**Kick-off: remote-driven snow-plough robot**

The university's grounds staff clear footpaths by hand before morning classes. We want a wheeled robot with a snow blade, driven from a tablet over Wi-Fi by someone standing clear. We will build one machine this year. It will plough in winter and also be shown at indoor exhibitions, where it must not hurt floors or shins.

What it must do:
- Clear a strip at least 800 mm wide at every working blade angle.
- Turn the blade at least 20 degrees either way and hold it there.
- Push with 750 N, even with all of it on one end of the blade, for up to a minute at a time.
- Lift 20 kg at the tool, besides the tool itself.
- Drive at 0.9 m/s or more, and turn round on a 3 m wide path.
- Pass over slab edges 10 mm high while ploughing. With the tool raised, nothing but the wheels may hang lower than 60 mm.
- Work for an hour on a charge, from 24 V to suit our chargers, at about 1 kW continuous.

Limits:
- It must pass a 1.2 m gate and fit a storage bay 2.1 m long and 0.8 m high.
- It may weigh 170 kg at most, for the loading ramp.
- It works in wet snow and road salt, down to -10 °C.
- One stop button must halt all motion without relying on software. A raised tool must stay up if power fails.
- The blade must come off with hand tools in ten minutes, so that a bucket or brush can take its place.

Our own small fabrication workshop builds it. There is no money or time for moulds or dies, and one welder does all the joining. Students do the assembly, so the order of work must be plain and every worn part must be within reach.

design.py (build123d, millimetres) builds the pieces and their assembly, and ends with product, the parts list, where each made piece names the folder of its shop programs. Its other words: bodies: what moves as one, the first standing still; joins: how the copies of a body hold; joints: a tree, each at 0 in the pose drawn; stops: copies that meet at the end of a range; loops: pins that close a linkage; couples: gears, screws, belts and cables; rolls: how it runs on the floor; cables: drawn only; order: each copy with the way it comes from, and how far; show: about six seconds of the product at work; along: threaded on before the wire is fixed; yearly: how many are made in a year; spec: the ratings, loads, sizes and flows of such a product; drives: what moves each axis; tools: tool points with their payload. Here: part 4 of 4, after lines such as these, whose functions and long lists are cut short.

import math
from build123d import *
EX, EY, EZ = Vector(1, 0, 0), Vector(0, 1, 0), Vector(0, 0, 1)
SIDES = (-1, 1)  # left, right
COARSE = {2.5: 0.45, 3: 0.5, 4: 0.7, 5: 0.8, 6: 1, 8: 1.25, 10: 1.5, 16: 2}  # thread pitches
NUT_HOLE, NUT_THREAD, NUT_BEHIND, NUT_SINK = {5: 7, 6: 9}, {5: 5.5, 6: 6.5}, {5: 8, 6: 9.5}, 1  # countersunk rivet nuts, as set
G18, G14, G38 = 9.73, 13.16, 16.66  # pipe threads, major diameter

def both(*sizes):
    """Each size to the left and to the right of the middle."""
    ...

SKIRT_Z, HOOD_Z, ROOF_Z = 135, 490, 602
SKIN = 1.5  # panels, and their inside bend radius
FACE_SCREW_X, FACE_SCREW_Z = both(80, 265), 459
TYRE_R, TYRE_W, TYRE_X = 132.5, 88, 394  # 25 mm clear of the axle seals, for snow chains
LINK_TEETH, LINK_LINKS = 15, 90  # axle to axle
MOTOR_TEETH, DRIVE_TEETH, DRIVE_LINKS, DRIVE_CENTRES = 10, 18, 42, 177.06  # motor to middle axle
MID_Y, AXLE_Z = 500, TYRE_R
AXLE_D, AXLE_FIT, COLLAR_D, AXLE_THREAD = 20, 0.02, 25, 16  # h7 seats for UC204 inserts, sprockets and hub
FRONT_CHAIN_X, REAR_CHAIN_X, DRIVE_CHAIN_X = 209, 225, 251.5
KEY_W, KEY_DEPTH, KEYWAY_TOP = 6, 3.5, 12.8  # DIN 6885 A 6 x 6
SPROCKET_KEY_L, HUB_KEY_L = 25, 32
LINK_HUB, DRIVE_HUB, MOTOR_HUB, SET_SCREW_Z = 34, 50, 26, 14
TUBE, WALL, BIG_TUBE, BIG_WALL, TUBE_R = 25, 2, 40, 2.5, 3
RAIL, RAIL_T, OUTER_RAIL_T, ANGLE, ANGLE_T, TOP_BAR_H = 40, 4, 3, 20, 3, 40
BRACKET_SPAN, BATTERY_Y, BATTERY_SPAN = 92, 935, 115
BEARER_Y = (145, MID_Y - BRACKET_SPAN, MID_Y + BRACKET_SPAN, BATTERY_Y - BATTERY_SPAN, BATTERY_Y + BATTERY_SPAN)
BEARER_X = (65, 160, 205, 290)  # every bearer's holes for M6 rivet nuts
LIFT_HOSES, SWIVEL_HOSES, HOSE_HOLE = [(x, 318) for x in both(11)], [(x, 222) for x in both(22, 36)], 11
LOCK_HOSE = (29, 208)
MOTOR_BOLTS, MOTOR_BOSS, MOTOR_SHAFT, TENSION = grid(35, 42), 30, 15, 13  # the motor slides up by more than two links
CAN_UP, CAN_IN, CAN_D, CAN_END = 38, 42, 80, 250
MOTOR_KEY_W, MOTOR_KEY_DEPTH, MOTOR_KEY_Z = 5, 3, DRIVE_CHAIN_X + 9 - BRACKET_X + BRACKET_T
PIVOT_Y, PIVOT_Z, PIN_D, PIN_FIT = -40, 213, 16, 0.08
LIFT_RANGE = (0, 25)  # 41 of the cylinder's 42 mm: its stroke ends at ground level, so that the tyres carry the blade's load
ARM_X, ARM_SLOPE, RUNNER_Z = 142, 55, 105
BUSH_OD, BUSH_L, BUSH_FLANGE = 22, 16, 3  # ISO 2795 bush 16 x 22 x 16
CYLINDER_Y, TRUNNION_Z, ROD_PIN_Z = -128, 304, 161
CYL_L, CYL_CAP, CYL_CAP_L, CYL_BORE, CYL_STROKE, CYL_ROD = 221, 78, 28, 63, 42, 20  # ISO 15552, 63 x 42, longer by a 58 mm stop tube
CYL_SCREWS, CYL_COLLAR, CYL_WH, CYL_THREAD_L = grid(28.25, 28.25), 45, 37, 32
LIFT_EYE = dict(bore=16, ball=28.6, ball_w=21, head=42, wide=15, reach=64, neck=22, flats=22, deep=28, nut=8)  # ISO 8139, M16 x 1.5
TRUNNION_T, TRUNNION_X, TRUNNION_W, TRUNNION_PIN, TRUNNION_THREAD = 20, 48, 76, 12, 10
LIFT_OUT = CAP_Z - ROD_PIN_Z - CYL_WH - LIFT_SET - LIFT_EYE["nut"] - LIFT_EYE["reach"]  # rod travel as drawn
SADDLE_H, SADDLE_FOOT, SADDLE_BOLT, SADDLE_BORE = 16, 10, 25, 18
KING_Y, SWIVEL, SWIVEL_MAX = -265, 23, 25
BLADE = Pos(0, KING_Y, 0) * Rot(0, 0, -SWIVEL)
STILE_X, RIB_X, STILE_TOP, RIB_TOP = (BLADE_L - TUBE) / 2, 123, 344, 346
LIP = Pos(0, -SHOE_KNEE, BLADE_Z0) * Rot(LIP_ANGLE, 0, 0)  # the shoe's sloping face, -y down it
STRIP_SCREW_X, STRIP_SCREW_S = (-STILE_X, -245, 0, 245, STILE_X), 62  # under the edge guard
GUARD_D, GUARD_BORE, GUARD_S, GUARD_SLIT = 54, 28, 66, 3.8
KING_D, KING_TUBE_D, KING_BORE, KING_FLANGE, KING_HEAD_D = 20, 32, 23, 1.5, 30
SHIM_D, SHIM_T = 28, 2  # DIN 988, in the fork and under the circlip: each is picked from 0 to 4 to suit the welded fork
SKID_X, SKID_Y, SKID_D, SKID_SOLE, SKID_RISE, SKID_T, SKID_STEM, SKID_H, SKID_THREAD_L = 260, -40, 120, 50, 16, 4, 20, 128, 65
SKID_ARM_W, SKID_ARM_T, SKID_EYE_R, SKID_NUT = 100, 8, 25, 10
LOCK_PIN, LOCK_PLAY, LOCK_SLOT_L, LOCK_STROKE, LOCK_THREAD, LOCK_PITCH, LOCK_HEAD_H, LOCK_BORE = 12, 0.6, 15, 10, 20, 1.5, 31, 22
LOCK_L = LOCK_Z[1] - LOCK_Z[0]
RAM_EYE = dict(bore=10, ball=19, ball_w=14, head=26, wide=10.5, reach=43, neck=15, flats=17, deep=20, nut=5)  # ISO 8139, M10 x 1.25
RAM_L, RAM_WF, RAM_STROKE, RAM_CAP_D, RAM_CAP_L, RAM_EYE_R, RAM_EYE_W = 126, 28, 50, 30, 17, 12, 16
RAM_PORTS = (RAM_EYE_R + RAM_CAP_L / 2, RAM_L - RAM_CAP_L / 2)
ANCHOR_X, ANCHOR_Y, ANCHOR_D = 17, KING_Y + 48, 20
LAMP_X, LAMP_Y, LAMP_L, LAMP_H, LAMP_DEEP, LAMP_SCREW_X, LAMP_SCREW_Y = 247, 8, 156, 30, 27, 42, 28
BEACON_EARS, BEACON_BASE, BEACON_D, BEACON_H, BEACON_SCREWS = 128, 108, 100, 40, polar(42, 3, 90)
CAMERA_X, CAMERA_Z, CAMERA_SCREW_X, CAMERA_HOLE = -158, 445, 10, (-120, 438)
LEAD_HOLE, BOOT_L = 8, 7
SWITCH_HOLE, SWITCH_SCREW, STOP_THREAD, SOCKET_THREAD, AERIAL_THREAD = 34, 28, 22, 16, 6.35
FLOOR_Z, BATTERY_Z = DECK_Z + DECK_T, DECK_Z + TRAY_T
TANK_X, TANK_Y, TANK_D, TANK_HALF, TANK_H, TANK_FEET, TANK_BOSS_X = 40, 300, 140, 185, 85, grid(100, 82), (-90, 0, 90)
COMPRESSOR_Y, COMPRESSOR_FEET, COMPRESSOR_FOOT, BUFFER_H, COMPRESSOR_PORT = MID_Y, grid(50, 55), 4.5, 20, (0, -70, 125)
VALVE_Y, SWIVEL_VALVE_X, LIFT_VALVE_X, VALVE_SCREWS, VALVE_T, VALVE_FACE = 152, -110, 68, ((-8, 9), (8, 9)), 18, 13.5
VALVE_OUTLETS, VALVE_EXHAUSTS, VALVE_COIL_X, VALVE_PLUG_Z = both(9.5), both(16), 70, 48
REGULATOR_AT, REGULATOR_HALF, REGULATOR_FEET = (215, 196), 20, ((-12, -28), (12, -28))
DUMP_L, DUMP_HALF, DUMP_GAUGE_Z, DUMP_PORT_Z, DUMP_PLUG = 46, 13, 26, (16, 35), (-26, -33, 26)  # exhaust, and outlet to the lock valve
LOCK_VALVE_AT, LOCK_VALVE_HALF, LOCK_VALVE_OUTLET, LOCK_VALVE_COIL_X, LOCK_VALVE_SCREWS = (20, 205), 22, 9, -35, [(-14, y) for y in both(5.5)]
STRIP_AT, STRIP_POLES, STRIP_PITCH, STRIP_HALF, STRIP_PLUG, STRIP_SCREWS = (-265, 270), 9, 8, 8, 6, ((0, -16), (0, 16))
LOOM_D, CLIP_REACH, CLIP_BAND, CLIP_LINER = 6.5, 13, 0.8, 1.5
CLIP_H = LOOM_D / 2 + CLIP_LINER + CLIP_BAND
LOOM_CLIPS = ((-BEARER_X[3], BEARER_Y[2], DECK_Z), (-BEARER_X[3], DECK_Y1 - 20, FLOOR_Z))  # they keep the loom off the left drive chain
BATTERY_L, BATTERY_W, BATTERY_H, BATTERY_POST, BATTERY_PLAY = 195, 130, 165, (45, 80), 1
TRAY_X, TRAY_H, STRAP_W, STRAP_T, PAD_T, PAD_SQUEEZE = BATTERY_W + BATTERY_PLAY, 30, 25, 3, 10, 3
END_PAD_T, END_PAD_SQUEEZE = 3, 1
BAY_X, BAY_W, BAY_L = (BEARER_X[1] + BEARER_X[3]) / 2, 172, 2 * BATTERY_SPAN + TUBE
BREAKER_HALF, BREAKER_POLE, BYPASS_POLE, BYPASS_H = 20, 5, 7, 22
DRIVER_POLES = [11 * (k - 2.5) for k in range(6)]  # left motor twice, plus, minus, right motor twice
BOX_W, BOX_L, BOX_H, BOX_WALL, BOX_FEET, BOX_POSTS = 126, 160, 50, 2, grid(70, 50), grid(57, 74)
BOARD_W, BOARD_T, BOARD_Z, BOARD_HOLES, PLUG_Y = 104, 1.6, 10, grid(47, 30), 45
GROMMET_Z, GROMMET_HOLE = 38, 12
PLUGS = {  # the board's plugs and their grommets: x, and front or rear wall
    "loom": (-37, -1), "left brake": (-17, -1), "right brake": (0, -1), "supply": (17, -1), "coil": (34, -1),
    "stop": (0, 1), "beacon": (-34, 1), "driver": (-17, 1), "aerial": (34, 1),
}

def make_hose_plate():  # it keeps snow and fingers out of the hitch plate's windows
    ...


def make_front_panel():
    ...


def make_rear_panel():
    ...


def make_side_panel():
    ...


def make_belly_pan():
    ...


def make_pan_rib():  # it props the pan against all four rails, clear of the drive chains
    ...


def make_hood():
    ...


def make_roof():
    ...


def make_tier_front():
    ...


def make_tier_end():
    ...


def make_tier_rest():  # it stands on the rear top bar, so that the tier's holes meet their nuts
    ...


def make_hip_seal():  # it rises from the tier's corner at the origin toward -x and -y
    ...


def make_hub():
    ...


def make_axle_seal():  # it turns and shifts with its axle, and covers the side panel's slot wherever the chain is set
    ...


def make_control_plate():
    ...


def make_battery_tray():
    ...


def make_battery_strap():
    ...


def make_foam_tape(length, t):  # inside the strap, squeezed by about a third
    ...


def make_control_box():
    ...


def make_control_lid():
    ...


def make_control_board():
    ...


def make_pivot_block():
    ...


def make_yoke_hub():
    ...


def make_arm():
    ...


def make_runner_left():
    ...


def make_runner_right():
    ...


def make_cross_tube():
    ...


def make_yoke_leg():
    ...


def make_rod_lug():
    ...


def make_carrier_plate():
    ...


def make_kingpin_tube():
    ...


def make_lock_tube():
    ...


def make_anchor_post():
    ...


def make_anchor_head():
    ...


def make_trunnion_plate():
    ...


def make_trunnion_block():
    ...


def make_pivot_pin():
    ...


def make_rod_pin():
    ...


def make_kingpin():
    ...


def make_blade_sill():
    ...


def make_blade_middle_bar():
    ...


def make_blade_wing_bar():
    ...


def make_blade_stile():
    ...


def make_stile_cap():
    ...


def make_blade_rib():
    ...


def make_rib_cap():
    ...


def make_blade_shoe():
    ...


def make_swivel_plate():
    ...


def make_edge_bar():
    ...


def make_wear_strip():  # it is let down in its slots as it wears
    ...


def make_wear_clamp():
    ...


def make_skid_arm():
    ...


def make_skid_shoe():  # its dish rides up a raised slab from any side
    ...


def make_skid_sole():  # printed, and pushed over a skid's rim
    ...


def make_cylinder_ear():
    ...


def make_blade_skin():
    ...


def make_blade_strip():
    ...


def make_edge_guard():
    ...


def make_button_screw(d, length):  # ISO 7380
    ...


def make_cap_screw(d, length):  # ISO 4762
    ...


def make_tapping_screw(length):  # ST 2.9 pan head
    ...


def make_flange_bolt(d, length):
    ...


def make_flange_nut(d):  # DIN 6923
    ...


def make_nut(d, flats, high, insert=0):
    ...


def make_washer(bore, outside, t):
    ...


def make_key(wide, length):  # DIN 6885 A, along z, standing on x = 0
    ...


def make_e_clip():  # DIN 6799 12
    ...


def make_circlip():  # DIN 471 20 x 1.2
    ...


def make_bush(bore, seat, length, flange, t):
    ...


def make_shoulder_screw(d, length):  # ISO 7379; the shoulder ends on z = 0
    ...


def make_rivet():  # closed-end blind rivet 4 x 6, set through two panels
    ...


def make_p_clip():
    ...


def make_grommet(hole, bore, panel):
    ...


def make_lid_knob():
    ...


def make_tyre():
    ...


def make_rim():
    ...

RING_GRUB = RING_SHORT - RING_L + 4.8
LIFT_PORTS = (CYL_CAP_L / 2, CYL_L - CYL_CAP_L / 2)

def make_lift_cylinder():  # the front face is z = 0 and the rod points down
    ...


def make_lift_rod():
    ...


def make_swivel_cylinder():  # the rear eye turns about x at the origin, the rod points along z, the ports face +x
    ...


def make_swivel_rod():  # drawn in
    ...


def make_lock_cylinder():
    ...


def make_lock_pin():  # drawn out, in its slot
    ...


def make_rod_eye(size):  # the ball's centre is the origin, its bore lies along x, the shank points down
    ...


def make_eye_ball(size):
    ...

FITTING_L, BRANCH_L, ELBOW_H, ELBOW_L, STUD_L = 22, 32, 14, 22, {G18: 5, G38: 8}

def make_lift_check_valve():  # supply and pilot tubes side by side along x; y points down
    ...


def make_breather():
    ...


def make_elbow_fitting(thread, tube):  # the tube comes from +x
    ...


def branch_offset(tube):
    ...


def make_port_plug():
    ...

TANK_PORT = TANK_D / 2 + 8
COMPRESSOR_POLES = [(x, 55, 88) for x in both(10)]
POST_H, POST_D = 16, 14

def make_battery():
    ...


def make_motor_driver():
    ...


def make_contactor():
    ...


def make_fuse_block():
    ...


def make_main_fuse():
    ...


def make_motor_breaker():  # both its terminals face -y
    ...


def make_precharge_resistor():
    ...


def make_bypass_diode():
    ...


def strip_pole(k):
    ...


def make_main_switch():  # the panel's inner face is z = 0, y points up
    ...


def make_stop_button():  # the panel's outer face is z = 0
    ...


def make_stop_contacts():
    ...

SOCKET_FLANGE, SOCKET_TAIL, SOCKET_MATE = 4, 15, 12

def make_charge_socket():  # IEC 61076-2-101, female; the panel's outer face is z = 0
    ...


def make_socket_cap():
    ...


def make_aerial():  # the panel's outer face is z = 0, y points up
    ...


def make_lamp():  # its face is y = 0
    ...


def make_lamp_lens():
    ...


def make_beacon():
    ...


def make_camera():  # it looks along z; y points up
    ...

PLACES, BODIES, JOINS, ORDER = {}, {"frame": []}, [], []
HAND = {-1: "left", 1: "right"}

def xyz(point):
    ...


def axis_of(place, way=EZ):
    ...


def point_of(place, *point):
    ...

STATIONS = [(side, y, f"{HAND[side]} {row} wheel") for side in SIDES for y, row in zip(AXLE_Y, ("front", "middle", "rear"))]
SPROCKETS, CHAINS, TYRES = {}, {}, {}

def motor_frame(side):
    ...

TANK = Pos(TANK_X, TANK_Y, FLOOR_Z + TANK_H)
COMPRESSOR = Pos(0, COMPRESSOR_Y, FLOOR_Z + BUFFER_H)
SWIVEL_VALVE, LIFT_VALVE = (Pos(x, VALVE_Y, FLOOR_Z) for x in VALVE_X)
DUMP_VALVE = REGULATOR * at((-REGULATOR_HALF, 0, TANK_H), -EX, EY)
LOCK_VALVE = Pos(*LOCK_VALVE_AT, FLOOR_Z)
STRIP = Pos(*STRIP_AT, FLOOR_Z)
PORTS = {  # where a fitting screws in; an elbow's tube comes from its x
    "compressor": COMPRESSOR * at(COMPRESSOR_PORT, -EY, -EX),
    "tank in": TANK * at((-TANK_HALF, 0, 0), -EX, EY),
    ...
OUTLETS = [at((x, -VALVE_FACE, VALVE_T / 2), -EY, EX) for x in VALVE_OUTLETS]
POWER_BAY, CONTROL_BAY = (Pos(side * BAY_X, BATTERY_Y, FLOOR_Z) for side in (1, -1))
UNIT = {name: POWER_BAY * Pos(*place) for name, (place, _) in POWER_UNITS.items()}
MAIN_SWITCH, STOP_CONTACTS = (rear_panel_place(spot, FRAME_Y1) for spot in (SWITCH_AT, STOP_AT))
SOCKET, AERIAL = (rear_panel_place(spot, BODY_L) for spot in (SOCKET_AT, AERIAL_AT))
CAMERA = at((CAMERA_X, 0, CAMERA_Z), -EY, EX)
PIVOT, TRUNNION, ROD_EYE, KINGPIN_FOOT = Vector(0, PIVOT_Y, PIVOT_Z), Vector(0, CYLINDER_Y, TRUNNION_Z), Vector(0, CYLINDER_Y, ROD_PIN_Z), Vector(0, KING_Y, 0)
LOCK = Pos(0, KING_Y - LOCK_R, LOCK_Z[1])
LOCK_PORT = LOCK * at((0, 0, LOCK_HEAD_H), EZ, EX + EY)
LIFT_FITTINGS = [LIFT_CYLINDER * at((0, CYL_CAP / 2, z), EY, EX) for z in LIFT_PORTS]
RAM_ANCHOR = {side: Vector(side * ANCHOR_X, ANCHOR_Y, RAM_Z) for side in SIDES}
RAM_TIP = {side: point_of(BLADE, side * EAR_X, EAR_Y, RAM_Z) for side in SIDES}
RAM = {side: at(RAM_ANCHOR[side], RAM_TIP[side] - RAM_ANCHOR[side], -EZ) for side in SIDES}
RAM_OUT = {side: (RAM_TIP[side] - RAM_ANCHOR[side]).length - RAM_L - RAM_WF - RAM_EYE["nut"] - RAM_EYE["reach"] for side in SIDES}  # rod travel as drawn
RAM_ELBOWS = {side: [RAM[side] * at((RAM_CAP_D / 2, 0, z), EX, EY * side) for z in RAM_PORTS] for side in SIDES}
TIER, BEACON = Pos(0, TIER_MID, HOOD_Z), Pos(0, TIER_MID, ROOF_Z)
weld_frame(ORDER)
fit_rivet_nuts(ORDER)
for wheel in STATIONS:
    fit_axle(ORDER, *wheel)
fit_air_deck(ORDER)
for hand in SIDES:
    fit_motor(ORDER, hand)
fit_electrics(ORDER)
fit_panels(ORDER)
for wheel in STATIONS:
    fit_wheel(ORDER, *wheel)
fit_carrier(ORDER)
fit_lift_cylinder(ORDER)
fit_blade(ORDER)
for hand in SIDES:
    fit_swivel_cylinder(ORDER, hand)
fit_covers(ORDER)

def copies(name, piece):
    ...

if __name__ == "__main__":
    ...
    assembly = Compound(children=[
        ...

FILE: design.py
        *copies("Motor driver", make_motor_driver()),  # Motor driver
        *copies("Contactor", make_contactor()),  # Contactor
        *copies("Fuse block", make_fuse_block()),  # Fuse block
        *copies("Main fuse", make_main_fuse()),  # Main fuse
        *copies("Motor breaker", make_motor_breaker()),  # Motor breaker
        *copies("Precharge resistor", make_precharge_resistor()),  # Precharge resistor
        *copies("Bypass diode", make_bypass_diode()),  # Bypass diode
        *copies("Control plate", make_control_plate()),  # Control plate
        *copies("Control box", make_control_box()),  # Control box
        *copies("Control board", make_control_board()),  # Control board
        *copies("Box screw", make_tapping_screw(9.5)),  # Box screw
        *copies("Box grommet", make_grommet(GROMMET_HOLE, LOOM_D, BOX_WALL)),  # Box grommet
        *copies("Control lid", make_control_lid()),  # Control lid
        *copies("Loom clip", make_p_clip()),  # Loom clip
        *copies("Battery tray", make_battery_tray()),  # Battery tray
        *copies("Battery", make_battery()),  # Battery
        *copies("Battery strap", make_battery_strap()),  # Battery strap
        *copies("Battery pad", make_foam_tape(160, PAD_T)),  # Battery pad
        *copies("Battery end pad", make_foam_tape(80, END_PAD_T)),  # Battery end pad
        *copies("Side panel", make_side_panel()),  # Side panel
        *copies("Short panel screw", make_button_screw(4, 6)),  # Short panel screw
        *copies("Axle seal", make_axle_seal()),  # Axle seal
        *copies("Hose plate", make_hose_plate()),  # Hose plate
        *copies("Hose grommet", make_grommet(HOSE_HOLE, 8, SKIN)),  # Hose grommet

        *copies("Panel grommet", make_grommet(LEAD_HOLE, 5, SKIN)),  # Panel grommet
        *copies("Hose plate screw", make_button_screw(5, 8)),  # Hose plate screw
        *copies("Front panel", make_front_panel()),  # Front panel
        *copies("Panel screw", make_button_screw(5, 12)),  # Panel screw
        *copies("Camera", make_camera()),  # Camera
        *copies("Cap screw M4x12", make_cap_screw(4, 12)),  # Cap screw M4x12
        *copies("Rear panel", make_rear_panel()),  # Rear panel
        *copies("Main switch", make_main_switch()),  # Main switch
        *copies("Stop button", make_stop_button()),  # Stop button
        *copies("Stop contacts", make_stop_contacts()),  # Stop contacts
        *copies("Charge socket", make_charge_socket()),  # Charge socket
        *copies("Socket nut", make_nut(SOCKET_THREAD, 19, 3)),  # Socket nut
        *copies("Socket cap", make_socket_cap()),  # Socket cap
        *copies("Aerial", make_aerial()),  # Aerial
        *copies("Aerial nut", make_nut(AERIAL_THREAD, 8, 2)),  # Aerial nut
        *copies("Belly pan", make_belly_pan()),  # Belly pan
        *copies("Pan rib", make_pan_rib()),  # Pan rib
        *copies("Cover screw", make_button_screw(5, 16)),  # Cover screw
        *copies("Hub key", make_key(KEY_W, HUB_KEY_L)),  # Hub key
        *copies("Hub", make_hub()),  # Hub
        *copies("Axle washer", make_washer(17, 30, 3)),  # Axle washer
        *copies("Axle nut", make_nut(AXLE_THREAD, 24, 14.8, 4.8)),  # Axle nut
        *copies("Tyre", make_tyre()),  # Tyre
        *copies("Rim", make_rim()),  # Rim
        *copies("Bolt M8x12", make_flange_bolt(8, 12)),  # Bolt M8x12
        *copies("Cross tube", make_cross_tube()),  # Cross tube
        *copies("Arm", make_arm()),  # Arm
        *copies("Runner left", make_runner_left()),  # Runner left
        *copies("Pivot block", make_pivot_block()),  # Pivot block
        *copies("Yoke leg", make_yoke_leg()),  # Yoke leg
        *copies("Yoke hub", make_yoke_hub()),  # Yoke hub
        *copies("Rod lug", make_rod_lug()),  # Rod lug
        *copies("Runner right", make_runner_right()),  # Runner right
        *copies("Carrier plate", make_carrier_plate()),  # Carrier plate
        *copies("Kingpin tube", make_kingpin_tube()),  # Kingpin tube
        *copies("Anchor post", make_anchor_post()),  # Anchor post
        *copies("Lock tube", make_lock_tube()),  # Lock tube
        *copies("Anchor head", make_anchor_head()),  # Anchor head
        *copies("Kingpin bush", make_bush(KING_D, KING_BORE, 21.5, 30, KING_FLANGE)),  # Kingpin bush
        *copies("Pivot bush", make_bush(PIN_D, BUSH_OD, BUSH_L, 28, BUSH_FLANGE)),  # Pivot bush
        *copies("Lock cylinder", make_lock_cylinder()),  # Lock cylinder
        *copies("Lock pin", make_lock_pin()),  # Lock pin
        *copies("Pivot pin", make_pivot_pin()),  # Pivot pin
        *copies("E-clip", make_e_clip()),  # E-clip
        *copies("Lift cylinder", make_lift_cylinder()),  # Lift cylinder
        *copies("Lift rod", make_lift_rod()),  # Lift rod
        *copies("Trunnion plate", make_trunnion_plate()),  # Trunnion plate
        *copies("Cap screw M8x35", make_cap_screw(8, 35)),  # Cap screw M8x35
        *copies("Lift check valve", make_lift_check_valve()),  # Lift check valve
        *copies("Breather", make_breather()),  # Breather
        *copies("Port plug", make_port_plug()),  # Port plug
        *copies("Trunnion block", make_trunnion_block()),  # Trunnion block
        *copies("Trunnion bush", make_bush(TRUNNION_PIN, SADDLE_BORE, 20, 24, BUSH_FLANGE)),  # Trunnion bush
        *copies("Trunnion screw", make_shoulder_screw(TRUNNION_PIN, 25)),  # Trunnion screw
        *copies("Lift rod nut", make_nut(LIFT_EYE["bore"], 24, LIFT_EYE["nut"])),  # Lift rod nut
        *copies("Lift rod eye", make_rod_eye(LIFT_EYE)),  # Lift rod eye
        *copies("Lift eye ball", make_eye_ball(LIFT_EYE)),  # Lift eye ball
        *copies("Bolt M8x25", make_flange_bolt(8, 25)),  # Bolt M8x25
        *copies("Flange nut M8", make_flange_nut(8)),  # Flange nut M8
        *copies("Rod pin", make_rod_pin()),  # Rod pin
        *copies("Blade sill", make_blade_sill()),  # Blade sill
        *copies("Blade rib", make_blade_rib()),  # Blade rib
        *copies("Blade stile", make_blade_stile()),  # Blade stile
        *copies("Blade middle bar", make_blade_middle_bar()),  # Blade middle bar
        *copies("Blade wing bar", make_blade_wing_bar()),  # Blade wing bar
        *copies("Cylinder ear", make_cylinder_ear()),  # Cylinder ear
        *copies("Blade shoe", make_blade_shoe()),  # Blade shoe
        *copies("Swivel plate", make_swivel_plate()),  # Swivel plate
        *copies("Edge bar", make_edge_bar()),  # Edge bar
        *copies("Skid arm", make_skid_arm()),  # Skid arm
        *copies("Rib cap", make_rib_cap()),  # Rib cap
        *copies("Stile cap", make_stile_cap()),  # Stile cap
        *copies("Blade strip", make_blade_strip()),  # Blade strip
        *copies("Blade skin", make_blade_skin()),  # Blade skin
        *copies("Edge guard", make_edge_guard()),  # Edge guard
        *copies("Wear strip", make_wear_strip()),  # Wear strip
        *copies("Wear clamp", make_wear_clamp()),  # Wear clamp
        *copies("Skid shoe", make_skid_shoe()),  # Skid shoe
        *copies("Skid nut", make_nut(SKID_STEM, 30, SKID_NUT)),  # Skid nut
        *copies("Skid sole", make_skid_sole()),  # Skid sole
        *copies("Kingpin shim", make_washer(KING_D, SHIM_D, SHIM_T)),  # Kingpin shim
        *copies("Kingpin", make_kingpin()),  # Kingpin
        *copies("Circlip", make_circlip()),  # Circlip
        *copies("Swivel cylinder", make_swivel_cylinder()),  # Swivel cylinder
        *copies("Swivel rod", make_swivel_rod()),  # Swivel rod
        *copies("Elbow fitting 4", make_elbow_fitting(G18, 4)),  # Elbow fitting 4
        *copies("Swivel rod nut", make_nut(RAM_EYE["bore"], 16, RAM_EYE["nut"])),  # Swivel rod nut
        *copies("Swivel rod eye", make_rod_eye(RAM_EYE)),  # Swivel rod eye
        *copies("Swivel eye ball", make_eye_ball(RAM_EYE)),  # Swivel eye ball
        *copies("Anchor screw", make_shoulder_screw(8, RAM_EYE_W)),  # Anchor screw
        *copies("Bolt M10x25", make_flange_bolt(10, 25)),  # Bolt M10x25
        *copies("Hood", make_hood()),  # Hood
        *copies("Lamp", make_lamp()),  # Lamp
        *copies("Lamp lens", make_lamp_lens()),  # Lamp lens
        *copies("Roof", make_roof()),  # Roof
        *copies("Tier front", make_tier_front()),  # Tier front
        *copies("Tier end", make_tier_end()),  # Tier end
        *copies("Tier rest", make_tier_rest()),  # Tier rest
        *copies("Hip seal", make_hip_seal()),  # Hip seal
        *copies("Rivet", make_rivet()),  # Rivet
        *copies("Beacon", make_beacon()),  # Beacon
        *copies("Lid knob", make_lid_knob()),  # Lid knob
    ])


# ---------------------------------------------------------------- cables and hoses
#
# Battery rail: 24 V from two 12 V 35 Ah batteries in series, 100 A; main fuse, main switch and contactor in its plus, 16 mm2.
#   After the contactor: the driver, 2 x 60 A, with two 6 mm2 wires to each gearmotor (16 A rated, 42 A peak) and a 20 A thermal breaker in the red one.
#   The driver limits each motor to 42 A and reports its current; the breaker passes the 22 A of a full push for minutes, and opens on a stall within one.
#   Across the contactor: a 47 ohm resistor that charges the driver's capacitors (0.5 A, too little to turn a motor), and a diode that leads braking current back.
#   Before the contactor: the charge socket (7.5 A fuse), the control board (5 A fuse, cable "supply"), and through a 15 A fuse, a relay and the pressure switch
#   the compressor (8 A, 2.5 mm2). It charges with the main switch on and the stop button in.
# Board rail: 24 V, 2.5 A, for the camera (0.15 A, through the loom), the beacon (0.15 A, cable "beacon"), the converter and the stop button (cable "stop").
# Armed rail: 24 V, 2.2 A, back from the stop button. It feeds the dump valve (0.1 A) and the loads of the board's eight low-side outputs, which limit their own current:
#   the coils of contactor and compressor relay (0.3 A, cable "coil"), the two motor brakes (0.4 A each, cables "left brake" and "right brake"),
#   and through the loom and the terminal strip the five coils of the lift, swivel and lock valves (0.1 A each) and the two lamps (0.25 A each).
#   So, with no processor, the button cuts drives and compressor, lets the brakes grip, shuts off and vents the air, and drops the lock pin.
# Logic rail: 3.3 V, 1 A, from the board's converter, for the Wi-Fi module (cable "aerial") and the serial lines to and from the driver (cable "driver").
# Each lead from the board, the strip or the charge socket holds all its cores in one sheath.
# The leads of lamps and beacon hang in loops, so that hood and upper tier lift far enough to unplug them.
# Air: compressor, PTFE hose, check valve, tank at 8.5 to 10 bar, regulator at 8 bar, dump valve with the working gauge, and three valves.
#   Lift: only the rod side gets air, and the cap side breathes. "Up" fills it through the lift check valve, which then holds the blade up.
#   "Float" opens that valve by its pilot tube and vents the rod side: the blade sinks to its stop at ground level, and raised edges lift it by its skids.
#   Swivel: the lock valve lifts the pin, the cylinders swing the raised blade, and the pin drops into the next slot.
#   The pin alone holds the angle; with its valve in the middle both cylinders are vented, so no load can raise their pressure.

def cable(d, finish, *corners):
    """Runs straight from corner to corner and bends round each at 3.2 diameters; a corner on a moving body is (body, point)."""
    corners = [c if isinstance(c, tuple) and isinstance(c[0], str) else ("frame", c) for c in corners]
    bodies, points = [body for body, _ in corners], [Vector(point) for _, point in corners]
    ways = [(b - a).normalized() for a, b in zip(points, points[1:])]
    through = [(bodies[0], points[0], ways[0])]
    for body, point, a, b in zip(bodies[1:], points[1:], ways, ways[1:]):
        reach = 3.2 * d * math.tan(math.radians(a.get_angle(b)) / 2)
        through += [(body, point - a * reach, a), (body, point + b * reach, b)] if reach > 0.5 else [(body, point, b)]
    through.append((bodies[-1], points[-1], ways[-1]))
    return {"d": d, "finish": finish, "through": [[body, xyz(point), xyz(way)] for body, point, way in through]}


def over(start, end, z):
    """Up from one terminal, across at the height z, and down onto another."""
    return [start, (start.X, start.Y, z), (end.X, end.Y, z), end]


def mouth(port, lead, elbow=False, length=FITTING_L, offset=0):
    """Where a hose leaves a fitting, and a corner lead further on."""
    if elbow:
        return [point_of(port, ELBOW_L + s, 0, ELBOW_H) for s in (0, lead)]
    return [point_of(port, offset, 0, length + s) for s in (0, lead)]


def on(body, points):
    return [(body, point) for point in points]


RED, BLACK, GREY, HOSE = "red rubber", "black rubber", "grey rubber", "black plastic"
LANE_Z, LOOP = FLOOR_Z + GROMMET_Z, 170
BIGHTS = (  # corners of the hoses to the right swivel cylinder's rear and front port; each loops so that it is slack at either stop
    ((22, -70, 226), (85, -140, 215)),
    ((36, CYLINDER_Y - 10, 202), (26, ANCHOR_Y + 4, 150)),
)
LANE_Y = [BATTERY_Y - BATTERY_SPAN - 8 * k for k in range(6)]  # side by side, in front of the batteries


def from_board(plug, y):
    """From a plug of the board, out through its grommet and on to y."""
    x, wall = PLUGS[plug]
    pin = point_of(CONTROL_BAY, x, wall * PLUG_Y, BOARD_Z + BOARD_T)
    return [pin, Vector(pin.X, pin.Y, LANE_Z), Vector(pin.X, y, LANE_Z)]


def power_cables():
    post = {(side, end): Vector(side * (BEARER_X[0] + BATTERY_POST[0]), BATTERY_Y + end * BATTERY_POST[1], BATTERY_Z + BATTERY_H + POST_H) for side in SIDES for end in SIDES}
    fuse = [point_of(UNIT["main fuse"], x, 0, 34) for x in both(25)]
    switch = [point_of(MAIN_SWITCH, -x, -38, -22) for x in both(25)]
    contactor = [point_of(UNIT["contactor"], 0, y, 70) for y in both(11)]
    fuses = [point_of(UNIT["fuse block"], x, y, 34) for x, y in ((0, 11), (16, 0))]
    plus, minus = (point_of(UNIT["driver"], x, -33, 20) for x in DRIVER_POLES[2:4])
    high, low = post[1, 1].Z + 25, contactor[0].Z + 25
    runs = [
        cable(7, RED, *over(post[1, -1], post[-1, -1], high)),
        cable(7, RED, *over(post[1, 1], fuse[0], high)),
        cable(7, RED, fuse[1], fuse[1] + EZ * 30, switch[1] - EZ * 30, switch[1]),
        cable(7, RED, switch[0], switch[0] - EZ * 35, (contactor[1].X - 12, fuse[0].Y + 10, low), contactor[1] + EZ * 25, contactor[1]),
        cable(7, RED, *over(contactor[0], plus, low)),
        cable(7, BLACK, *over(minus, post[-1, 1], high + 12)),
        cable(3, BLACK, *over(minus + EY * 6, fuses[1], fuses[1].Z + 25)),
        cable(3.5, RED, contactor[1] + Vector(4, 0, -5), (fuses[0].X, fuses[0].Y, contactor[1].Z - 5), fuses[0]),
        cable(3, GREY, *over(point_of(UNIT["contactor"], -26, -14, 46), point_of(UNIT["fuse block"], 7, -16, 50), low + 10)),
    ]
    for unit, side in (("diode", -1), ("resistor", 1)):
        for stud, x in zip(contactor, (side * BYPASS_POLE, -side * BYPASS_POLE)):
            start, end = point_of(UNIT[unit], x, 0, BYPASS_H), stud - EZ * 8
            bend = Vector(start.X, start.Y, end.Z)
            runs.append(cable(3.5, RED, start, bend, end + (bend - end).normalized() * 4))
    for side, poles in zip(SIDES, (DRIVER_POLES[:2], DRIVER_POLES[:3:-1])):
        red, black = (point_of(UNIT["driver"], x, -38, 15) for x in poles)
        into, out = (point_of(UNIT[f"{HAND[side]} breaker"], side * x, -BREAKER_HALF, 15) for x in both(BREAKER_POLE))
        runs.append(cable(5, RED, red, red - EY * 20, (into.X, red.Y - 20, red.Z), into))
        for k, (start, finish) in enumerate(((out, RED), (black, BLACK))):
            end, lane = point_of(motor_frame(side), CAN_UP + 48, -side * 172, 6 - 12 * k - CAN_IN), LANE_Y[4 + k]
            crossing = [(end.X, lane, start.Z)] if side < 0 else []
            runs.append(cable(5, finish, start, (start.X, lane, start.Z), *crossing, (end.X, lane, end.Z), end))
    outlet = point_of(UNIT["fuse block"], 12, 30, 16)
    socket = point_of(SOCKET, 0, 0, -SOCKET_TAIL)
    runs.append(cable(5, BLACK, outlet, outlet + EY * 18, (outlet.X, outlet.Y + 18, high + 20), (socket.X, outlet.Y + 30, high + 20), socket - EY * 25, socket))
    feed, back = (point_of(UNIT["fuse block"], x, -24, 26) for x in (-18, -10))
    poles = [point_of(COMPRESSOR, *pole) for pole in COMPRESSOR_POLES]
    contacts = [point_of(TANK, TANK_BOSS_X[0] + x, 18, TANK_PORT + 30) for x in both(6)]
    z = contactor[0].Z
    runs += [
        cable(3.5, RED, feed, (feed.X, feed.Y, z), (feed.X, LANE_Y[0], z), (contacts[0].X, LANE_Y[0], z), (contacts[0].X, MID_Y + 50, z), contacts[0] + EY * 90, contacts[0]),
        cable(3.5, RED, contacts[1], contacts[1] + EY * 90, (poles[0].X, poles[0].Y, contacts[1].Z), poles[0]),
        cable(3.5, BLACK, back, (back.X, back.Y, z), (back.X, LANE_Y[1], z), (poles[1].X, LANE_Y[1], z), poles[1] + Vector(0, 90, z - poles[1].Z), poles[1] + Vector(0, 40, 20), poles[1] + EZ * 20, poles[1]),
    ]
    return runs


def control_cables():
    supply, coil = point_of(UNIT["fuse block"], 24, -15, 16), point_of(UNIT["contactor"], -26, -20, GROMMET_Z)
    signal, stop = point_of(UNIT["driver"], 0, 33, 18), point_of(STOP_CONTACTS, 0, -20, -30)
    aerial, strip = point_of(AERIAL, 0, 0, -10), point_of(STRIP, -STRIP_HALF - STRIP_PLUG, 0, CLIP_H)
    rear_clip, front_clip = (Vector(seat) + (-CLIP_REACH, 0, CLIP_H) for seat in LOOM_CLIPS)
    behind = BATTERY_Y + BOX_L / 2 + 22
    riser, boot = from_board("beacon", behind), point_of(BEACON, 0, 0, -BOOT_L)
    runs = [
        cable(5, BLACK, *from_board("supply", LANE_Y[1]), (supply.X + 18, LANE_Y[1], LANE_Z), (supply.X + 18, supply.Y - 38, LANE_Z), supply + EX * 18, supply),
        cable(4, GREY, *from_board("coil", LANE_Y[0]), (coil.X, LANE_Y[0], LANE_Z), coil),
        cable(4, GREY, *from_board("driver", stop.Y + 10), (signal.X, stop.Y + 10, LANE_Z), (signal.X, signal.Y, LANE_Z), signal),
        cable(4, GREY, *from_board("stop", stop.Y), stop),
        cable(2, BLACK, *from_board("aerial", behind + 10), (aerial.X, behind + 10, aerial.Z), aerial),
        cable(4, GREY, *riser, (riser[-1].X, behind, HOOD_Z), (riser[-1].X, boot.Y, HOOD_Z), boot - (BAY_X / 2, 0, LOOP), boot - EZ * LOOP, boot),
        cable(LOOM_D, GREY, *from_board("loom", LANE_Y[2]), rear_clip + EY * 100, rear_clip - EY * 40, front_clip + EY * 70, (front_clip.X, strip.Y, strip.Z), strip),
    ]
    for side in SIDES:
        brake, lane = point_of(motor_frame(side), CAN_UP, -side * CAN_END, -CAN_IN), LANE_Y[2]
        crossing = [(brake.X, lane, LANE_Z)] if side > 0 else []
        runs.append(cable(4, GREY, *from_board(f"{HAND[side]} brake", lane), *crossing, (brake.X, lane, brake.Z), brake))
    poles = [point_of(STRIP, STRIP_HALF + STRIP_PLUG, strip_pole(k), 4.5) for k in range(STRIP_POLES)]
    plugs = [point_of(valve, x, 0, VALVE_PLUG_Z) for valve in (SWIVEL_VALVE, LIFT_VALVE) for x in both(VALVE_COIL_X)]
    plugs += [point_of(LOCK_VALVE, LOCK_VALVE_COIL_X, 0, VALVE_PLUG_Z), point_of(DUMP_VALVE, *DUMP_PLUG)]
    turns = [pole + EX * (14 + 5 * k) for k, pole in enumerate(poles)]
    for k, plug in enumerate(plugs):
        top = plug + EZ * (14 + 5 * (k % 4))
        runs.append(cable(4, GREY, poles[k + 3], turns[k + 3], (turns[k + 3].X, top.Y, top.Z), top, plug))
    left, right = (Vector(x, LAMP_SCREW_Y, HOOD_Z - BOOT_L) for x in both(LAMP_X))
    hole, top = Vector(CAMERA_HOLE[0], 0, CAMERA_HOLE[1]), point_of(CAMERA, 0, 22, 14)
    return runs + [
        cable(4, BLACK, poles[0], turns[0], (turns[0].X, BEARER_Y[0] - 40, FLOOR_Z + 15), (left.X, BEARER_Y[0] - 40, left.Z - 50), left - EZ * LOOP, left),
        cable(4, BLACK, poles[1], turns[1], (turns[1].X, BEARER_Y[0] - 40, FLOOR_Z + 15), (turns[1].X, right.Y, right.Z - 60), right - (60, 0, 60),
              right - (60, 0, LOOP), right - EZ * LOOP, right),
        cable(2.5, GREY, poles[2], turns[2], (turns[2].X, BEARER_Y[0] - 40, FLOOR_Z + 15), (turns[2].X, 50, hole.Z - 30), hole + EY * 40, hole - EY * 14, top + Vector(26, 0, 18), top + EZ * 18, top),
    ]


def hoses():
    elbow = lambda name, lead: mouth(PORTS[name], lead, True)
    start, end = elbow("compressor", 30)[0], elbow("tank in", 30)[0]
    runs = [cable(8, "white plastic", start, (end.X, start.Y, start.Z), end + EY * 40, end), cable(8, HOSE, elbow("tank out", 0)[0], elbow("regulator in", 0)[0])]
    for side, name in zip(SIDES, ("lift valve", "swivel valve")):
        runs.append(cable(8, HOSE, *mouth(PORTS["dump out"], 12, length=BRANCH_L, offset=side * branch_offset(8)), *elbow(name, TANK_H - ELBOW_L - VALVE_T / 2)[::-1]))
    for port, (x, z) in zip(OUTLETS, LIFT_HOSES):
        end = mouth(LIFT_FITTINGS[0], 12, length=BRANCH_L, offset=x)
        runs.append(cable(8, HOSE, *mouth(LIFT_VALVE * port, 26), (x, 45, z), (x, -12, z), *on("lift barrel", end[::-1])))
    runs.append(cable(4, HOSE, *elbow("dump to lock", 20), *elbow("lock valve in", 27)[::-1]))
    (x, z), end = LOCK_HOSE, mouth(LOCK_PORT, 30, True)
    runs.append(cable(4, HOSE, *elbow("lock valve out", 70), (x, 40, z), (x, -15, z), *on("carrier", [(x, CYLINDER_Y - 10, z - 20), (end[1].X, KING_Y, end[1].Z), *end[::-1]])))
    for side in SIDES:  # each outlet pushes one swivel cylinder and pulls the other
        for k, port in enumerate(RAM_ELBOWS[side]):
            (x, z), rise = SWIVEL_HOSES[k + side + 1], 9 * (k + side + 1)
            start, bend = mouth(SWIVEL_VALVE * OUTLETS[(k + (side > 0)) % 2], 8, length=BRANCH_L, offset=side * branch_offset(4))
            bight = [(side * u, v, w) for u, v, w in BIGHTS[k]]
            runs.append(cable(4, HOSE, start, bend, bend + Vector(0, -30, rise), (x, 62, bend.Z + rise), (x, 26, z), (x, -15, z), *on("carrier", bight),
                              *on(f"{HAND[side]} swivel barrel", mouth(port, 20, True)[::-1])))
    return runs


# ---------------------------------------------------------------- pieces

BROWN, BLUE, NAVY, FRAME_BLACK, ZINC = "#54251e paint", "#2f8fd8 paint", "#2b3550 paint", "#1c1c1e paint", "zinc steel"
STEEL, ALLOY, DARK = "mild steel S235", "aluminium 5052-H32", "black plastic"
MADE = {
    (STEEL, FRAME_BLACK): (
        "End tube", "Corner post", "Bearer", "Inner rail left", "Inner rail right", "Outer rail left", "Outer rail right", "Top rail left", "Top rail right",
        "Front top bar", "Rear top bar", "Hood bar", "Hitch plate", "Gusset", "Outrigger left", "Outrigger right", "Clevis",
        "Cross tube", "Arm", "Runner left", "Runner right", "Pivot block", "Rod lug", "Carrier plate", "Kingpin tube", "Lock tube", "Anchor post", "Anchor head",
        "Blade sill", "Blade rib", "Blade stile", "Blade middle bar", "Blade wing bar", "Swivel plate", "Cylinder ear", "Stile cap", "Rib cap", "Edge bar", "Skid arm"),
    ("structural steel S355", FRAME_BLACK): ("Blade shoe",),
    (STEEL, BLUE): ("Trunnion plate", "Trunnion block", "Yoke hub"),
    (STEEL, NAVY): ("Yoke leg",),
    (STEEL, ZINC): ("Motor bracket", "Battery strap", "Hub"),
    ("steel C45", ZINC): ("Axle", "Pivot pin", "Rod pin", "Kingpin"),
    (ALLOY, BROWN): ("Front panel", "Rear panel", "Side panel", "Belly pan", "Hood", "Roof", "Tier front", "Tier end", "Blade skin", "Blade strip"),
    (ALLOY, "aluminium"): ("Hose plate", "Air deck", "Power plate", "Control plate", "Battery tray", "Pan rib", "Tier rest"),
    ("aluminium 6063-T6", "aluminium"): ("Wear clamp",),
    ("rubber EPDM", BLACK): ("Axle seal", "Wear strip"),
    ("foam", "#66686c foam"): ("Edge guard",),
    ("PETG", "grey plastic"): ("Control box", "Control lid", "Skid sole"),
    ("FR4", "green"): ("Control board",),
}
PIPE_PITCH = {G18: 0.907, G14: 1.337, G38: 1.337}


def thread(male, d, start, way, length, pitch=None):
    return {"male": male, "d": d, "pitch": pitch or {**COARSE, **PIPE_PITCH}[d], "from": xyz(start), "to": xyz(Vector(start) + way * length)}


def stud(d, length, pitch=None):
    return [thread(True, d, (0, 0, 0), -EZ, length, pitch)]


def tapped(d, depth, starts, way=EZ, pitch=None):
    return [thread(False, d, start, way, depth, pitch) for start in starts]


def bought(name, material, finish, grams, threads=(), **words):
    return {"bought": name, "material": material, "finish": finish, "grams": grams, **({"threads": threads} if threads else {}), **words}


def standard(name, finish=ZINC):
    return {"bought": name, "finish": finish}


def flange_bolt(d, length, grams):
    return bought(f"serrated hex flange bolt M{d} x {length}, class 8.8, zinc plated, DIN 6921", "steel, class 8.8", ZINC, grams, stud(d, length))


def flange_nut(d, grams):
    return bought(f"serrated flange nut M{d}, class 8, zinc plated, DIN 6923", "steel, class 8", ZINC, grams, tapped(d, d, [(0, 0)]))


def rivet_nut(d, wall, grams):
    end = -wall - NUT_BEHIND[d]
    return bought(f"blind rivet nut M{d}, countersunk head, knurled, for a {wall} mm wall", "steel", ZINC, grams, tapped(d, NUT_THREAD[d], [(0, 0, end)]), set=True)


def parallel_key(wide, length, grams):
    return bought(f"parallel key {wide} x {wide} x {length}, round ends, DIN 6885", "steel C45", "steel", grams)


def sprocket(chain, teeth, bore, key, hub, grams):
    return bought(f"sprocket {chain}-1, {teeth} teeth, bore {bore}, keyway {key}", "steel C45", "blackened steel", grams, tapped(6, (hub - bore) / 2, [(0, bore / 2, SET_SCREW_Z)], EY))


def push_in(name, port, grams):
    return bought(f"push-in air {name}, all metal, 16 bar, -20 to 150 C", "brass", DARK, grams, stud(port, STUD_L[port]))


def rod_eye(size, pitch):
    return f"rod end M{size['bore']} x {pitch}, female, bore {size['bore']}, ISO 8139"


PILLOW_BLOCK = "pillow block bearing UCP204, 20 mm bore, sealed, 12.8 kN"
WHEEL = "pneumatic wheel 4.10/3.50-4, lugged tyre on a steel rim, 4 bolts on a 56 circle, 120 kg"
GEARMOTOR = "wheelchair motor 24 V 300 W with worm gearbox, 135 rpm, 21 N m, freewheel lever and spring brake 24 V 10 W"
LIFT_RAM = "tie-rod air cylinder 63 x 42 with a 58 mm stop tube, ISO 15552, to 10 bar, 1870 N at 6 bar"
SWIVEL_RAM = "round air cylinder 25 x 50, ISO 6432, with rear eye, to 10 bar, 295 N at 6 bar"
LOCK_UNIT = "single-acting air cylinder 22 x 10 with a hardened 12 mm index pin, sprung out, body M20 x 1.5, to 10 bar"
STOP_BUTTON = "emergency stop button for a 22 mm hole, 40 mm mushroom head, with its contact block, 1 NC, 24 V 6 A"
LAMP = "LED light bar 24 V 6 W, 156 mm, IP67, with an M8 plug"
BOUGHT = {
    "Panel screw": standard("ISO7380 M5x12", "stainless steel"),
    "Cover screw": standard("ISO7380 M5x16", "stainless steel"),
    "Short panel screw": standard("ISO7380 M4x6", "stainless steel"),
    "Tube nut M5": rivet_nut(5, WALL, 1.8),
    "Angle nut M5": rivet_nut(5, ANGLE_T, 1.9),
    "Tube nut M6": rivet_nut(6, WALL, 3.6),
    "Loom clip": bought("P-clip 6 mm, band 15 wide, rubber-lined steel, M6", "steel", ZINC, 7),
    "Battery end pad": bought("self-adhesive EPDM foam tape 25 x 3, 80 long", "foam", "black foam", 1),
    "Battery pad": bought("self-adhesive EPDM foam tape 25 x 10, 160 long", "foam", "black foam", 5),
    **{f"Cap screw {size}": standard(f"ISO4762 {size}") for size in ("M2.5x12", "M3x25", "M4x8", "M4x12", "M8x35")},
    "Box screw": standard("TAPPING 2.9x9.5"),
    "Set screw": standard("ISO4026 M6x6", "blackened steel"),
    "Axle washer": standard("ISO7089 M16"),
    "Axle nut": standard("ISO7040 M16"),
    "Lift rod nut": standard("ISO4035 M16x1.5", "blackened steel"),
    "Swivel rod nut": standard("ISO4035 M10x1.25"),
    "Skid nut": standard("ISO4035 M20"),
    "Skid shoe": bought("snow plough skid shoe, dish 120, stem M20", "steel", ZINC, 660, [thread(True, SKID_STEM, (0, 0, SKID_H), -EZ, SKID_THREAD_L, 2.5)]),
    "Kingpin shim": bought("shim ring DIN 988 20 x 28 x 2", "spring steel", "steel", 4.7),
    "Hose plate screw": standard("ISO7380 M5x8", "stainless steel"),
    "E-clip": standard("DIN6799 12"),
    **{f"Bolt M{d}x{length}": flange_bolt(d, length, grams) for d, length, grams in ((6, 10, 7), (6, 20, 9), (8, 12, 14.5), (8, 16, 16), (8, 25, 19), (10, 25, 30), (10, 30, 33))},
    "Flange nut M6": flange_nut(6, 3.5),
    "Flange nut M8": flange_nut(8, 8),
    "Flange nut M10": flange_nut(10, 13),
    "Sprocket key": parallel_key(KEY_W, SPROCKET_KEY_L, 6.7),
    "Hub key": parallel_key(KEY_W, HUB_KEY_L, 8.7),
    "Motor key": parallel_key(MOTOR_KEY_W, SPROCKET_KEY_L, 4.7),
    "Circlip": bought("shaft circlip DIN 471 20 x 1.2, groove 19 x 1.3", "spring steel", "blackened steel", 1.3, flexible=True),
    "Anchor screw": bought("socket shoulder screw 8 x 16 with M6 thread and locking patch, class 12.9", "steel, class 12.9", "blackened steel", 13.5, stud(6, 11)),
    "Trunnion screw": bought("socket shoulder screw 12 x 25 with M10 thread and locking patch, class 12.9", "steel, class 12.9", "blackened steel", 46, stud(TRUNNION_THREAD, 16)),
    "Rivet": bought("closed-end blind rivet 4 x 6, watertight, dome, aluminium, grip 1 to 3", "aluminium", "aluminium", 0.6, set=True),
    "Hip seal": bought("bead of polyurethane seam sealant, 180 long", "rubber", "#b4aeaa rubber", 1.2),
    "Lid knob": bought("star knob 25, M5x15 stud, DIN 6336", "PA6", DARK, 9, stud(5, 15)),
    "Hose grommet": bought("rubber grommet, 8 mm bore, for an 11 mm hole in a 1.5 mm panel", "rubber", BLACK, 0.9, flexible=True),
    "Box grommet": bought("membrane grommet with strain relief, 12 mm hole, 2 mm panel", "rubber", BLACK, 0.9, flexible=True),
    "Panel grommet": bought("rubber grommet for an 8 mm hole, 8 x 5, 1.5 mm panel", "rubber", BLACK, 0.5, flexible=True),
    "Pivot bush": bought("flanged sintered bush 16 x 22 x 16, flange 28 x 3", "sintered bronze", "bronze", 24),
    "Trunnion bush": bought("flanged sintered bush 12 x 18 x 20, flange 24 x 3", "sintered bronze", "bronze", 23),
    "Kingpin bush": bought("flanged composite bush 20 x 23 x 21.5, flange 30", "steel", "steel", 20),
    "Pillow block": bought(PILLOW_BLOCK, "cast iron", "#28483a paint", 588),
    "Bearing ring": bought(PILLOW_BLOCK, "bearing steel 100Cr6", "steel", 72, tapped(6, 4.1, [(0, AXLE_D / 2, RING_GRUB)], EY)),
    "Link sprocket": sprocket("06B", LINK_TEETH, AXLE_D, KEY_W, LINK_HUB, 141),
    "Drive sprocket": sprocket("08B", DRIVE_TEETH, AXLE_D, KEY_W, DRIVE_HUB, 460),
    "Motor sprocket": sprocket("08B", MOTOR_TEETH, MOTOR_SHAFT, MOTOR_KEY_W, MOTOR_HUB, 100),
    "Link chain": bought(f"roller chain 06B-1, simplex, {LINK_LINKS} pitches", "steel", "blackened steel", 350),
    "Drive chain": bought(f"roller chain 08B-1, simplex, {DRIVE_LINKS} pitches", "steel", "blackened steel", 370),
    "Tyre": bought(WHEEL, "rubber", BLACK, 1300),
    "Rim": bought(WHEEL, "steel", "#8c8f92 paint", 520),
    **{f"Gearmotor {hand}": bought(GEARMOTOR, "aluminium", FRAME_BLACK, 5200, tapped(8, 16, MOTOR_BOLTS, -EZ)) for hand in HAND.values()},
    "Motor shaft": bought(GEARMOTOR, "steel", "steel", 120),
    "Lift cylinder": bought(LIFT_RAM, "aluminium", BLUE, 1630, tapped(8, 16, CYL_SCREWS) + tapped(G38, 10, [(0, CYL_CAP / 2, z) for z in LIFT_PORTS], -EY)
                            + [thread(False, G38, (side * CYL_CAP / 2, 0, LIFT_PORTS[1]), -EX * side, 10) for side in SIDES]),
    "Lift rod": bought(LIFT_RAM, "steel", "blackened steel", 670, [thread(True, LIFT_EYE["bore"], (0, 0, -CYL_WH), -EZ, CYL_THREAD_L, 1.5)]),
    "Lift rod eye": bought(rod_eye(LIFT_EYE, 1.5), "steel", "blackened steel", 170, tapped(LIFT_EYE["bore"], LIFT_EYE["deep"], [(0, 0, -LIFT_EYE["reach"])], pitch=1.5)),
    "Lift eye ball": bought(rod_eye(LIFT_EYE, 1.5), "steel", "steel", 50),
    "Swivel cylinder": bought(SWIVEL_RAM, "aluminium", "#26272b paint", 230, tapped(G18, 6, [(RAM_CAP_D / 2, 0, z) for z in RAM_PORTS], -EX)),
    "Swivel rod": bought(SWIVEL_RAM, "stainless steel", "chrome", 95, [thread(True, RAM_EYE["bore"], (0, 0, RAM_L + RAM_WF), EZ, 22, 1.25)]),
    "Swivel rod eye": bought(rod_eye(RAM_EYE, 1.25), "steel", ZINC, 55, tapped(RAM_EYE["bore"], RAM_EYE["deep"], [(0, 0, -RAM_EYE["reach"])], pitch=1.25)),
    "Swivel eye ball": bought(rod_eye(RAM_EYE, 1.25), "steel", "steel", 17),
    "Port plug": bought("screw plug G3/8, nylon, 10 bar", "PA6", "white plastic", 4, stud(G38, STUD_L[G38])),
    "Lock cylinder": bought(LOCK_UNIT, "stainless steel", "stainless steel", 210, stud(LOCK_THREAD, LOCK_L, LOCK_PITCH) + tapped(G18, 6, [(0, 0, LOCK_HEAD_H)], -EZ)),
    "Lock pin": bought(LOCK_UNIT, "stainless steel 420", "stainless steel", 80),
    "Lift check valve": bought("pilot-operated air check valve G3/8 with manual release, two 8 mm tubes, 16 bar", "aluminium", DARK, 65, stud(G38, STUD_L[G38])),
    "Breather": bought("sintered breather filter G3/8", "brass", "brass", 24, stud(G38, STUD_L[G38])),
    "Throttle elbow": push_in("elbow G1/8 with throttle, 8 mm tube", G18, 20),
    "Straight fitting 8": push_in("fitting G1/8, 8 mm tube, straight", G18, 13),
    **{f"Elbow fitting {tube}": push_in(f"elbow G1/8, {tube} mm tube, swivelling", G18, grams) for tube, grams in ((4, 9), (8, 14))},
    **{f"Branch fitting {tube}": push_in(f"Y fitting G1/8, two {tube} mm tubes", G18, grams) for tube, grams in ((4, 13), (8, 20))},
    "Check valve": push_in("elbow G1/8 with check valve, 8 mm tube", G18, 20),
    "Throttle silencer": bought("exhaust throttle with silencer G1/8", "brass", "brass", 12, stud(G18, STUD_L[G18])),
    "Solenoid valve": bought("5/3 air valve G1/8, exhaust centre, 10 bar, two solenoids 24 V 2.5 W", "aluminium", "aluminium", 200,
                             tapped(G18, 6, [(x, -VALVE_FACE, VALVE_T / 2) for x in VALVE_OUTLETS], EY) + tapped(G18, 6, [(x, VALVE_FACE, VALVE_T / 2) for x in (0, *VALVE_EXHAUSTS)], -EY)),
    "Lock valve": bought("3/2 air valve G1/8, normally closed, 10 bar, solenoid 24 V 2.5 W with a 2-pin plug", "aluminium", "aluminium", 100,
                         tapped(G18, 6, [(LOCK_VALVE_HALF, 0, VALVE_T / 2)], -EX) + tapped(G18, 6, [(LOCK_VALVE_OUTLET, 0, VALVE_T)], -EZ)),
    "Dump valve": bought("3/2 shut-off and exhaust air valve G1/8, normally closed, with gauge port, 10 bar, solenoid 24 V 2.5 W with a 2-pin plug",
                         "aluminium", "aluminium", 140, stud(G18, STUD_L[G18]) + tapped(G18, 6, [(0, 0, DUMP_L)], -EZ) + tapped(G14, 10, [(0, -DUMP_HALF, DUMP_GAUGE_Z)], EY)
                         + tapped(G18, 6, [(0, DUMP_HALF, z) for z in DUMP_PORT_Z], -EY)),
    "Air tank": bought("air tank 5 litres, 11 bar", "steel", FRAME_BLACK, 2700, [thread(False, G18, (side * TANK_HALF, 0, 0), -EX * side, 9) for side in SIDES]
                       + tapped(G14, 10, [(x, 0, TANK_PORT) for x in TANK_BOSS_X], -EZ) + tapped(G14, 10, [(0, 0, -TANK_PORT)])),
    "Pressure switch": bought("pressure switch G1/4, on at 8.5 bar, off at 10 bar, 24 V 20 A", "PA6", DARK, 70, stud(G14, 9)),

    "Pressure gauge": bought("pressure gauge, 50 mm dial, 16 bar, bottom entry G1/4", "steel", DARK, 85, stud(G14, 9)),
    "Relief valve": bought("safety valve G1/4, 11 bar, with pull ring", "brass", "brass", 45, stud(G14, 9)),
    "Drain valve": bought("automatic condensate drain G1/4, 16 bar", "brass", "brass", 110, stud(G14, 9)),
    "Filter regulator": bought("relieving filter regulator G1/8, 0.5 to 10 bar, on its stand", "aluminium", "aluminium", 260,
                               [thread(False, G18, (side * REGULATOR_HALF, 0, TANK_H), -EX * side, 7) for side in SIDES]),
    "Compressor": bought("piston compressor 24 V 190 W, 12 bar, 30 l/min, with thermal cut-out", "aluminium", "aluminium", 2300, tapped(G18, 7, [COMPRESSOR_PORT], EY)),
    "Rubber buffer": bought("rubber buffer mount 20 x 20 M6, stud 18 mm and tapped hole", "rubber", BLACK, 20, stud(6, 18) + tapped(6, 6, [(0, 0, BUFFER_H)], -EZ)),
    "Battery": bought("sealed lead battery 12 V 35 Ah, 195 x 130 x 165, M6 terminals", "ABS", "dark grey plastic", 10500),
    "Motor driver": bought("two-channel DC motor driver 24 V, 2 x 60 A, regenerative, settable current limit, serial link", "aluminium", "black anodised aluminium", 390),
    "Contactor": bought("DC contactor 100 A, coil 24 V 5 W", "PA6", DARK, 200),
    "Fuse block": bought("blade fuse block 32 V with return bar, fuses 5 A, 7.5 A and 15 A, and a 30 A relay, coil 24 V 1.8 W", "PA6", DARK, 145),
    "Main fuse": bought("bolt-down fuse 100 A 32 V in its holder", "PA6", DARK, 70),
    "Motor breaker": bought("thermal circuit breaker 20 A 32 V, self-resetting", "PA6", DARK, 45),
    "Precharge resistor": bought("wirewound resistor 47 ohm 25 W in an aluminium case", "aluminium", "aluminium", 20),
    "Bypass diode": bought("power diode module 60 A 100 V, insulated base", "PA6", DARK, 25),
    "Terminal strip": bought("plug-in terminal strip, one 9-pole and nine keyed 2-pole plugs, 24 V 4 A", "PA6", "white plastic", 25),
    "Main switch": bought("battery isolator switch 48 V 200 A, panel mount", "PA6", "red plastic", 180, tapped(5, 12, [(x, 0) for x in both(SWITCH_SCREW)], -EZ)),
    "Stop button": bought(STOP_BUTTON, "PA6", "red plastic", 25, stud(STOP_THREAD, 13, 1)),
    "Stop contacts": bought(STOP_BUTTON, "PA6", DARK, 25, tapped(STOP_THREAD, 13, [(0, 0)], -EZ, 1)),
    "Charge socket": bought("sealed M12 panel socket, four female contacts of 4 A", "brass", "chrome", 21,  # two contacts for each pole
                            stud(SOCKET_THREAD, SOCKET_TAIL, 1.5) + tapped(SOCKET_MATE, 9, [(0, 0, SOCKET_FLANGE)], -EZ, 1)),
    "Socket nut": bought("panel nut M16 x 1.5", "brass", "chrome", 2.8, tapped(SOCKET_THREAD, 3, [(0, 0)], pitch=1.5)),
    "Socket cap": bought("screw cap for an M12 socket, IP67", "PA6", DARK, 2, stud(SOCKET_MATE, 7, 1)),
    "Aerial": bought("Wi-Fi aerial 2.4 GHz on an SMA bulkhead", "TPE", DARK, 14, stud(AERIAL_THREAD, 10, 0.706)),
    "Aerial nut": bought("SMA nut 1/4-36", "brass", "brass", 0.4, tapped(AERIAL_THREAD, 2, [(0, 0)], pitch=0.706)),
    "Lamp": bought(LAMP, "aluminium", "chrome", 150, tapped(5, 12, [(x, LAMP_SCREW_Y - LAMP_Y) for x in both(LAMP_SCREW_X)])),
    "Lamp lens": bought(LAMP, "PC", "#e8eaee plastic", 25),
    "Beacon": bought("LED flashing beacon 24 V 3 W, amber, IP65, with an M8 plug", "PC", "#c8500f plastic", 210, tapped(5, 12, BEACON_SCREWS)),
    "Camera": bought("Wi-Fi camera 24 V 3 W, IP66", "aluminium", DARK, 110, tapped(4, 10, [(x, FACE_SCREW_Z - CAMERA_Z) for x in both(CAMERA_SCREW_X)])),
}


def hinge(name, on_body, point, axis, **words):
    return {"name": name, "type": "hinge", "on": on_body, "moves": words.pop("moves", name), "at": xyz(point), "axis": xyz(axis), **words}


def slide(name, on_body, point, axis, out, stroke):
    return {"name": name, "type": "slide", "on": on_body, "moves": name, "at": xyz(point), "axis": xyz(axis), "range": [round(-out, 2), round(stroke - out, 2)]}


def chain_couple(side, follows, drive, x):
    follows, drive = (f"{HAND[side]} {name}" for name in (follows, drive))
    return {"follows": follows, "drive": drive, "between": [SPROCKETS[follows, x], SPROCKETS[drive, x]], "belt": CHAINS[side, x]}


product = {
    "name": "Snow-plough robot",
    "yearly": 1,  # a university's prototype
    "pieces": {
        **{name: {"folder": name.lower().replace(" ", "_"), "material": material, "finish": finish} for (material, finish), names in MADE.items() for name in names},
        **BOUGHT,
    },
    "bodies": BODIES,
    "joins": JOINS,
    "joints": [
        *[hinge(body, "frame", (side * TYRE_X, y, AXLE_Z), EX) for side, y, body in STATIONS],
        *[hinge(f"{HAND[side]} motor", "frame", motor_frame(side).position, EX) for side in SIDES],
        hinge("lift", "frame", PIVOT, -EX, moves="carrier", range=list(LIFT_RANGE)),
        hinge("lift barrel", "frame", TRUNNION, EX),
        slide("lift rod", "lift barrel", ROD_EYE, -EZ, LIFT_OUT, CYL_STROKE),
        slide("lock", "carrier", LOCK.position, EZ, 0, LOCK_STROKE),
        hinge("swivel", "carrier", KINGPIN_FOOT + EZ * RUNNER_Z, EZ, moves="blade", range=[SWIVEL - SWIVEL_MAX, SWIVEL + SWIVEL_MAX],
              after={"lock": LOCK_STROKE}, holds_by=["Lock pin-1", "Swivel plate-1"]),
        *[hinge(f"{HAND[side]} swivel barrel", "carrier", RAM_ANCHOR[side], EZ) for side in SIDES],
        *[slide(f"{HAND[side]} swivel rod", f"{HAND[side]} swivel barrel", RAM_TIP[side], axis_of(RAM[side]), RAM_OUT[side], RAM_STROKE) for side in SIDES],
    ],
    "stops": [{"joint": "swivel", "at": SWIVEL - side * SWIVEL_MAX, "between": ["Blade sill-1", f"Runner {HAND[-side]}-1"]} for side in SIDES],
    "loops": [
        {"between": ["lift rod", "carrier"], "at": xyz(ROD_EYE), "axis": xyz(EX)},
        *[{"between": [f"{HAND[side]} swivel rod", "blade"], "at": xyz(RAM_TIP[side]), "axis": xyz(EZ)} for side in SIDES],
    ],
    "couples": [chain_couple(side, follows, "middle wheel", x) for side in SIDES
                for follows, x in (("motor", DRIVE_CHAIN_X), ("front wheel", FRONT_CHAIN_X), ("rear wheel", REAR_CHAIN_X))],
    "rolls": {"along": xyz(-EY), "wheels": [[body, tyre] for body, tyre in TYRES.items()]},
    "drives": [
        *[{"joint": f"{hand} middle wheel", "by": [f"Gearmotor {hand}-1", f"Motor shaft-{k}"], "rated": 36, "peak": 95, "speed": 450, "brake": True}
          for k, hand in enumerate(HAND.values(), 1)],  # 21 and 55 N m at the gearbox, times 18 / 10, less 4% in the chain
        {"joint": "lift", "by": ["Lift cylinder-1", "Lift rod-1"], "rated": 177, "peak": 177, "speed": 20},  # 2242 N at 8 bar less 10% for the seals, on its least arm of 88 mm
        {"joint": "swivel", "by": ["Swivel cylinder-1", "Swivel rod-1"], "rated": 25, "peak": 25, "speed": 35},
        {"joint": "lock", "by": ["Lock cylinder-1", "Lock pin-1"], "rated": 120, "peak": 120, "speed": 100},  # 214 N at 8 bar, less spring and seals
    ],
    "tools": [{"on": "Blade shoe-1", "at": xyz(point_of(BLADE * LIP, 0, -GUARD_S)), "payload_kg": 20}],
    "cables": power_cables() + control_cables() + hoses(),
    "order": ORDER,
    "show": [
        {"light": True, "seconds": 0.4},
        {"move": {"lift": LIFT_RANGE[1] - 3, "lock": LOCK_STROKE}, "seconds": 1.1},
        {"move": {"swivel": 2 * SWIVEL}, "seconds": 1.4},
        {"move": {"lock": 0}, "seconds": 0.2},
        {"move": {"lift": 0}, "seconds": 1.1},
        {"move": {"roll": 900}, "seconds": 2},
    ],
    "spec": {
        "grams": 151000,
        "volts": 24,
        "watts": 1000,
        "flows": [{"of": "air", "bar": 10, "in": xyz(point_of(PORTS["tank in"], ELBOW_L - 3, 0, ELBOW_H)), "out": xyz(point_of(PORTS["tank out"], ELBOW_L - 3, 0, ELBOW_H)), "bore": 5}],
        "loads": [{"on": "Blade shoe-1", "newtons": 750, "way": xyz(EY), "at": xyz(point_of(BLADE * LIP, x, -STRIP_SCREW_S))}
                  for x in (0, STILE_X)],  # all the push that the tyres give, at the middle or on the leading tip
    },
}
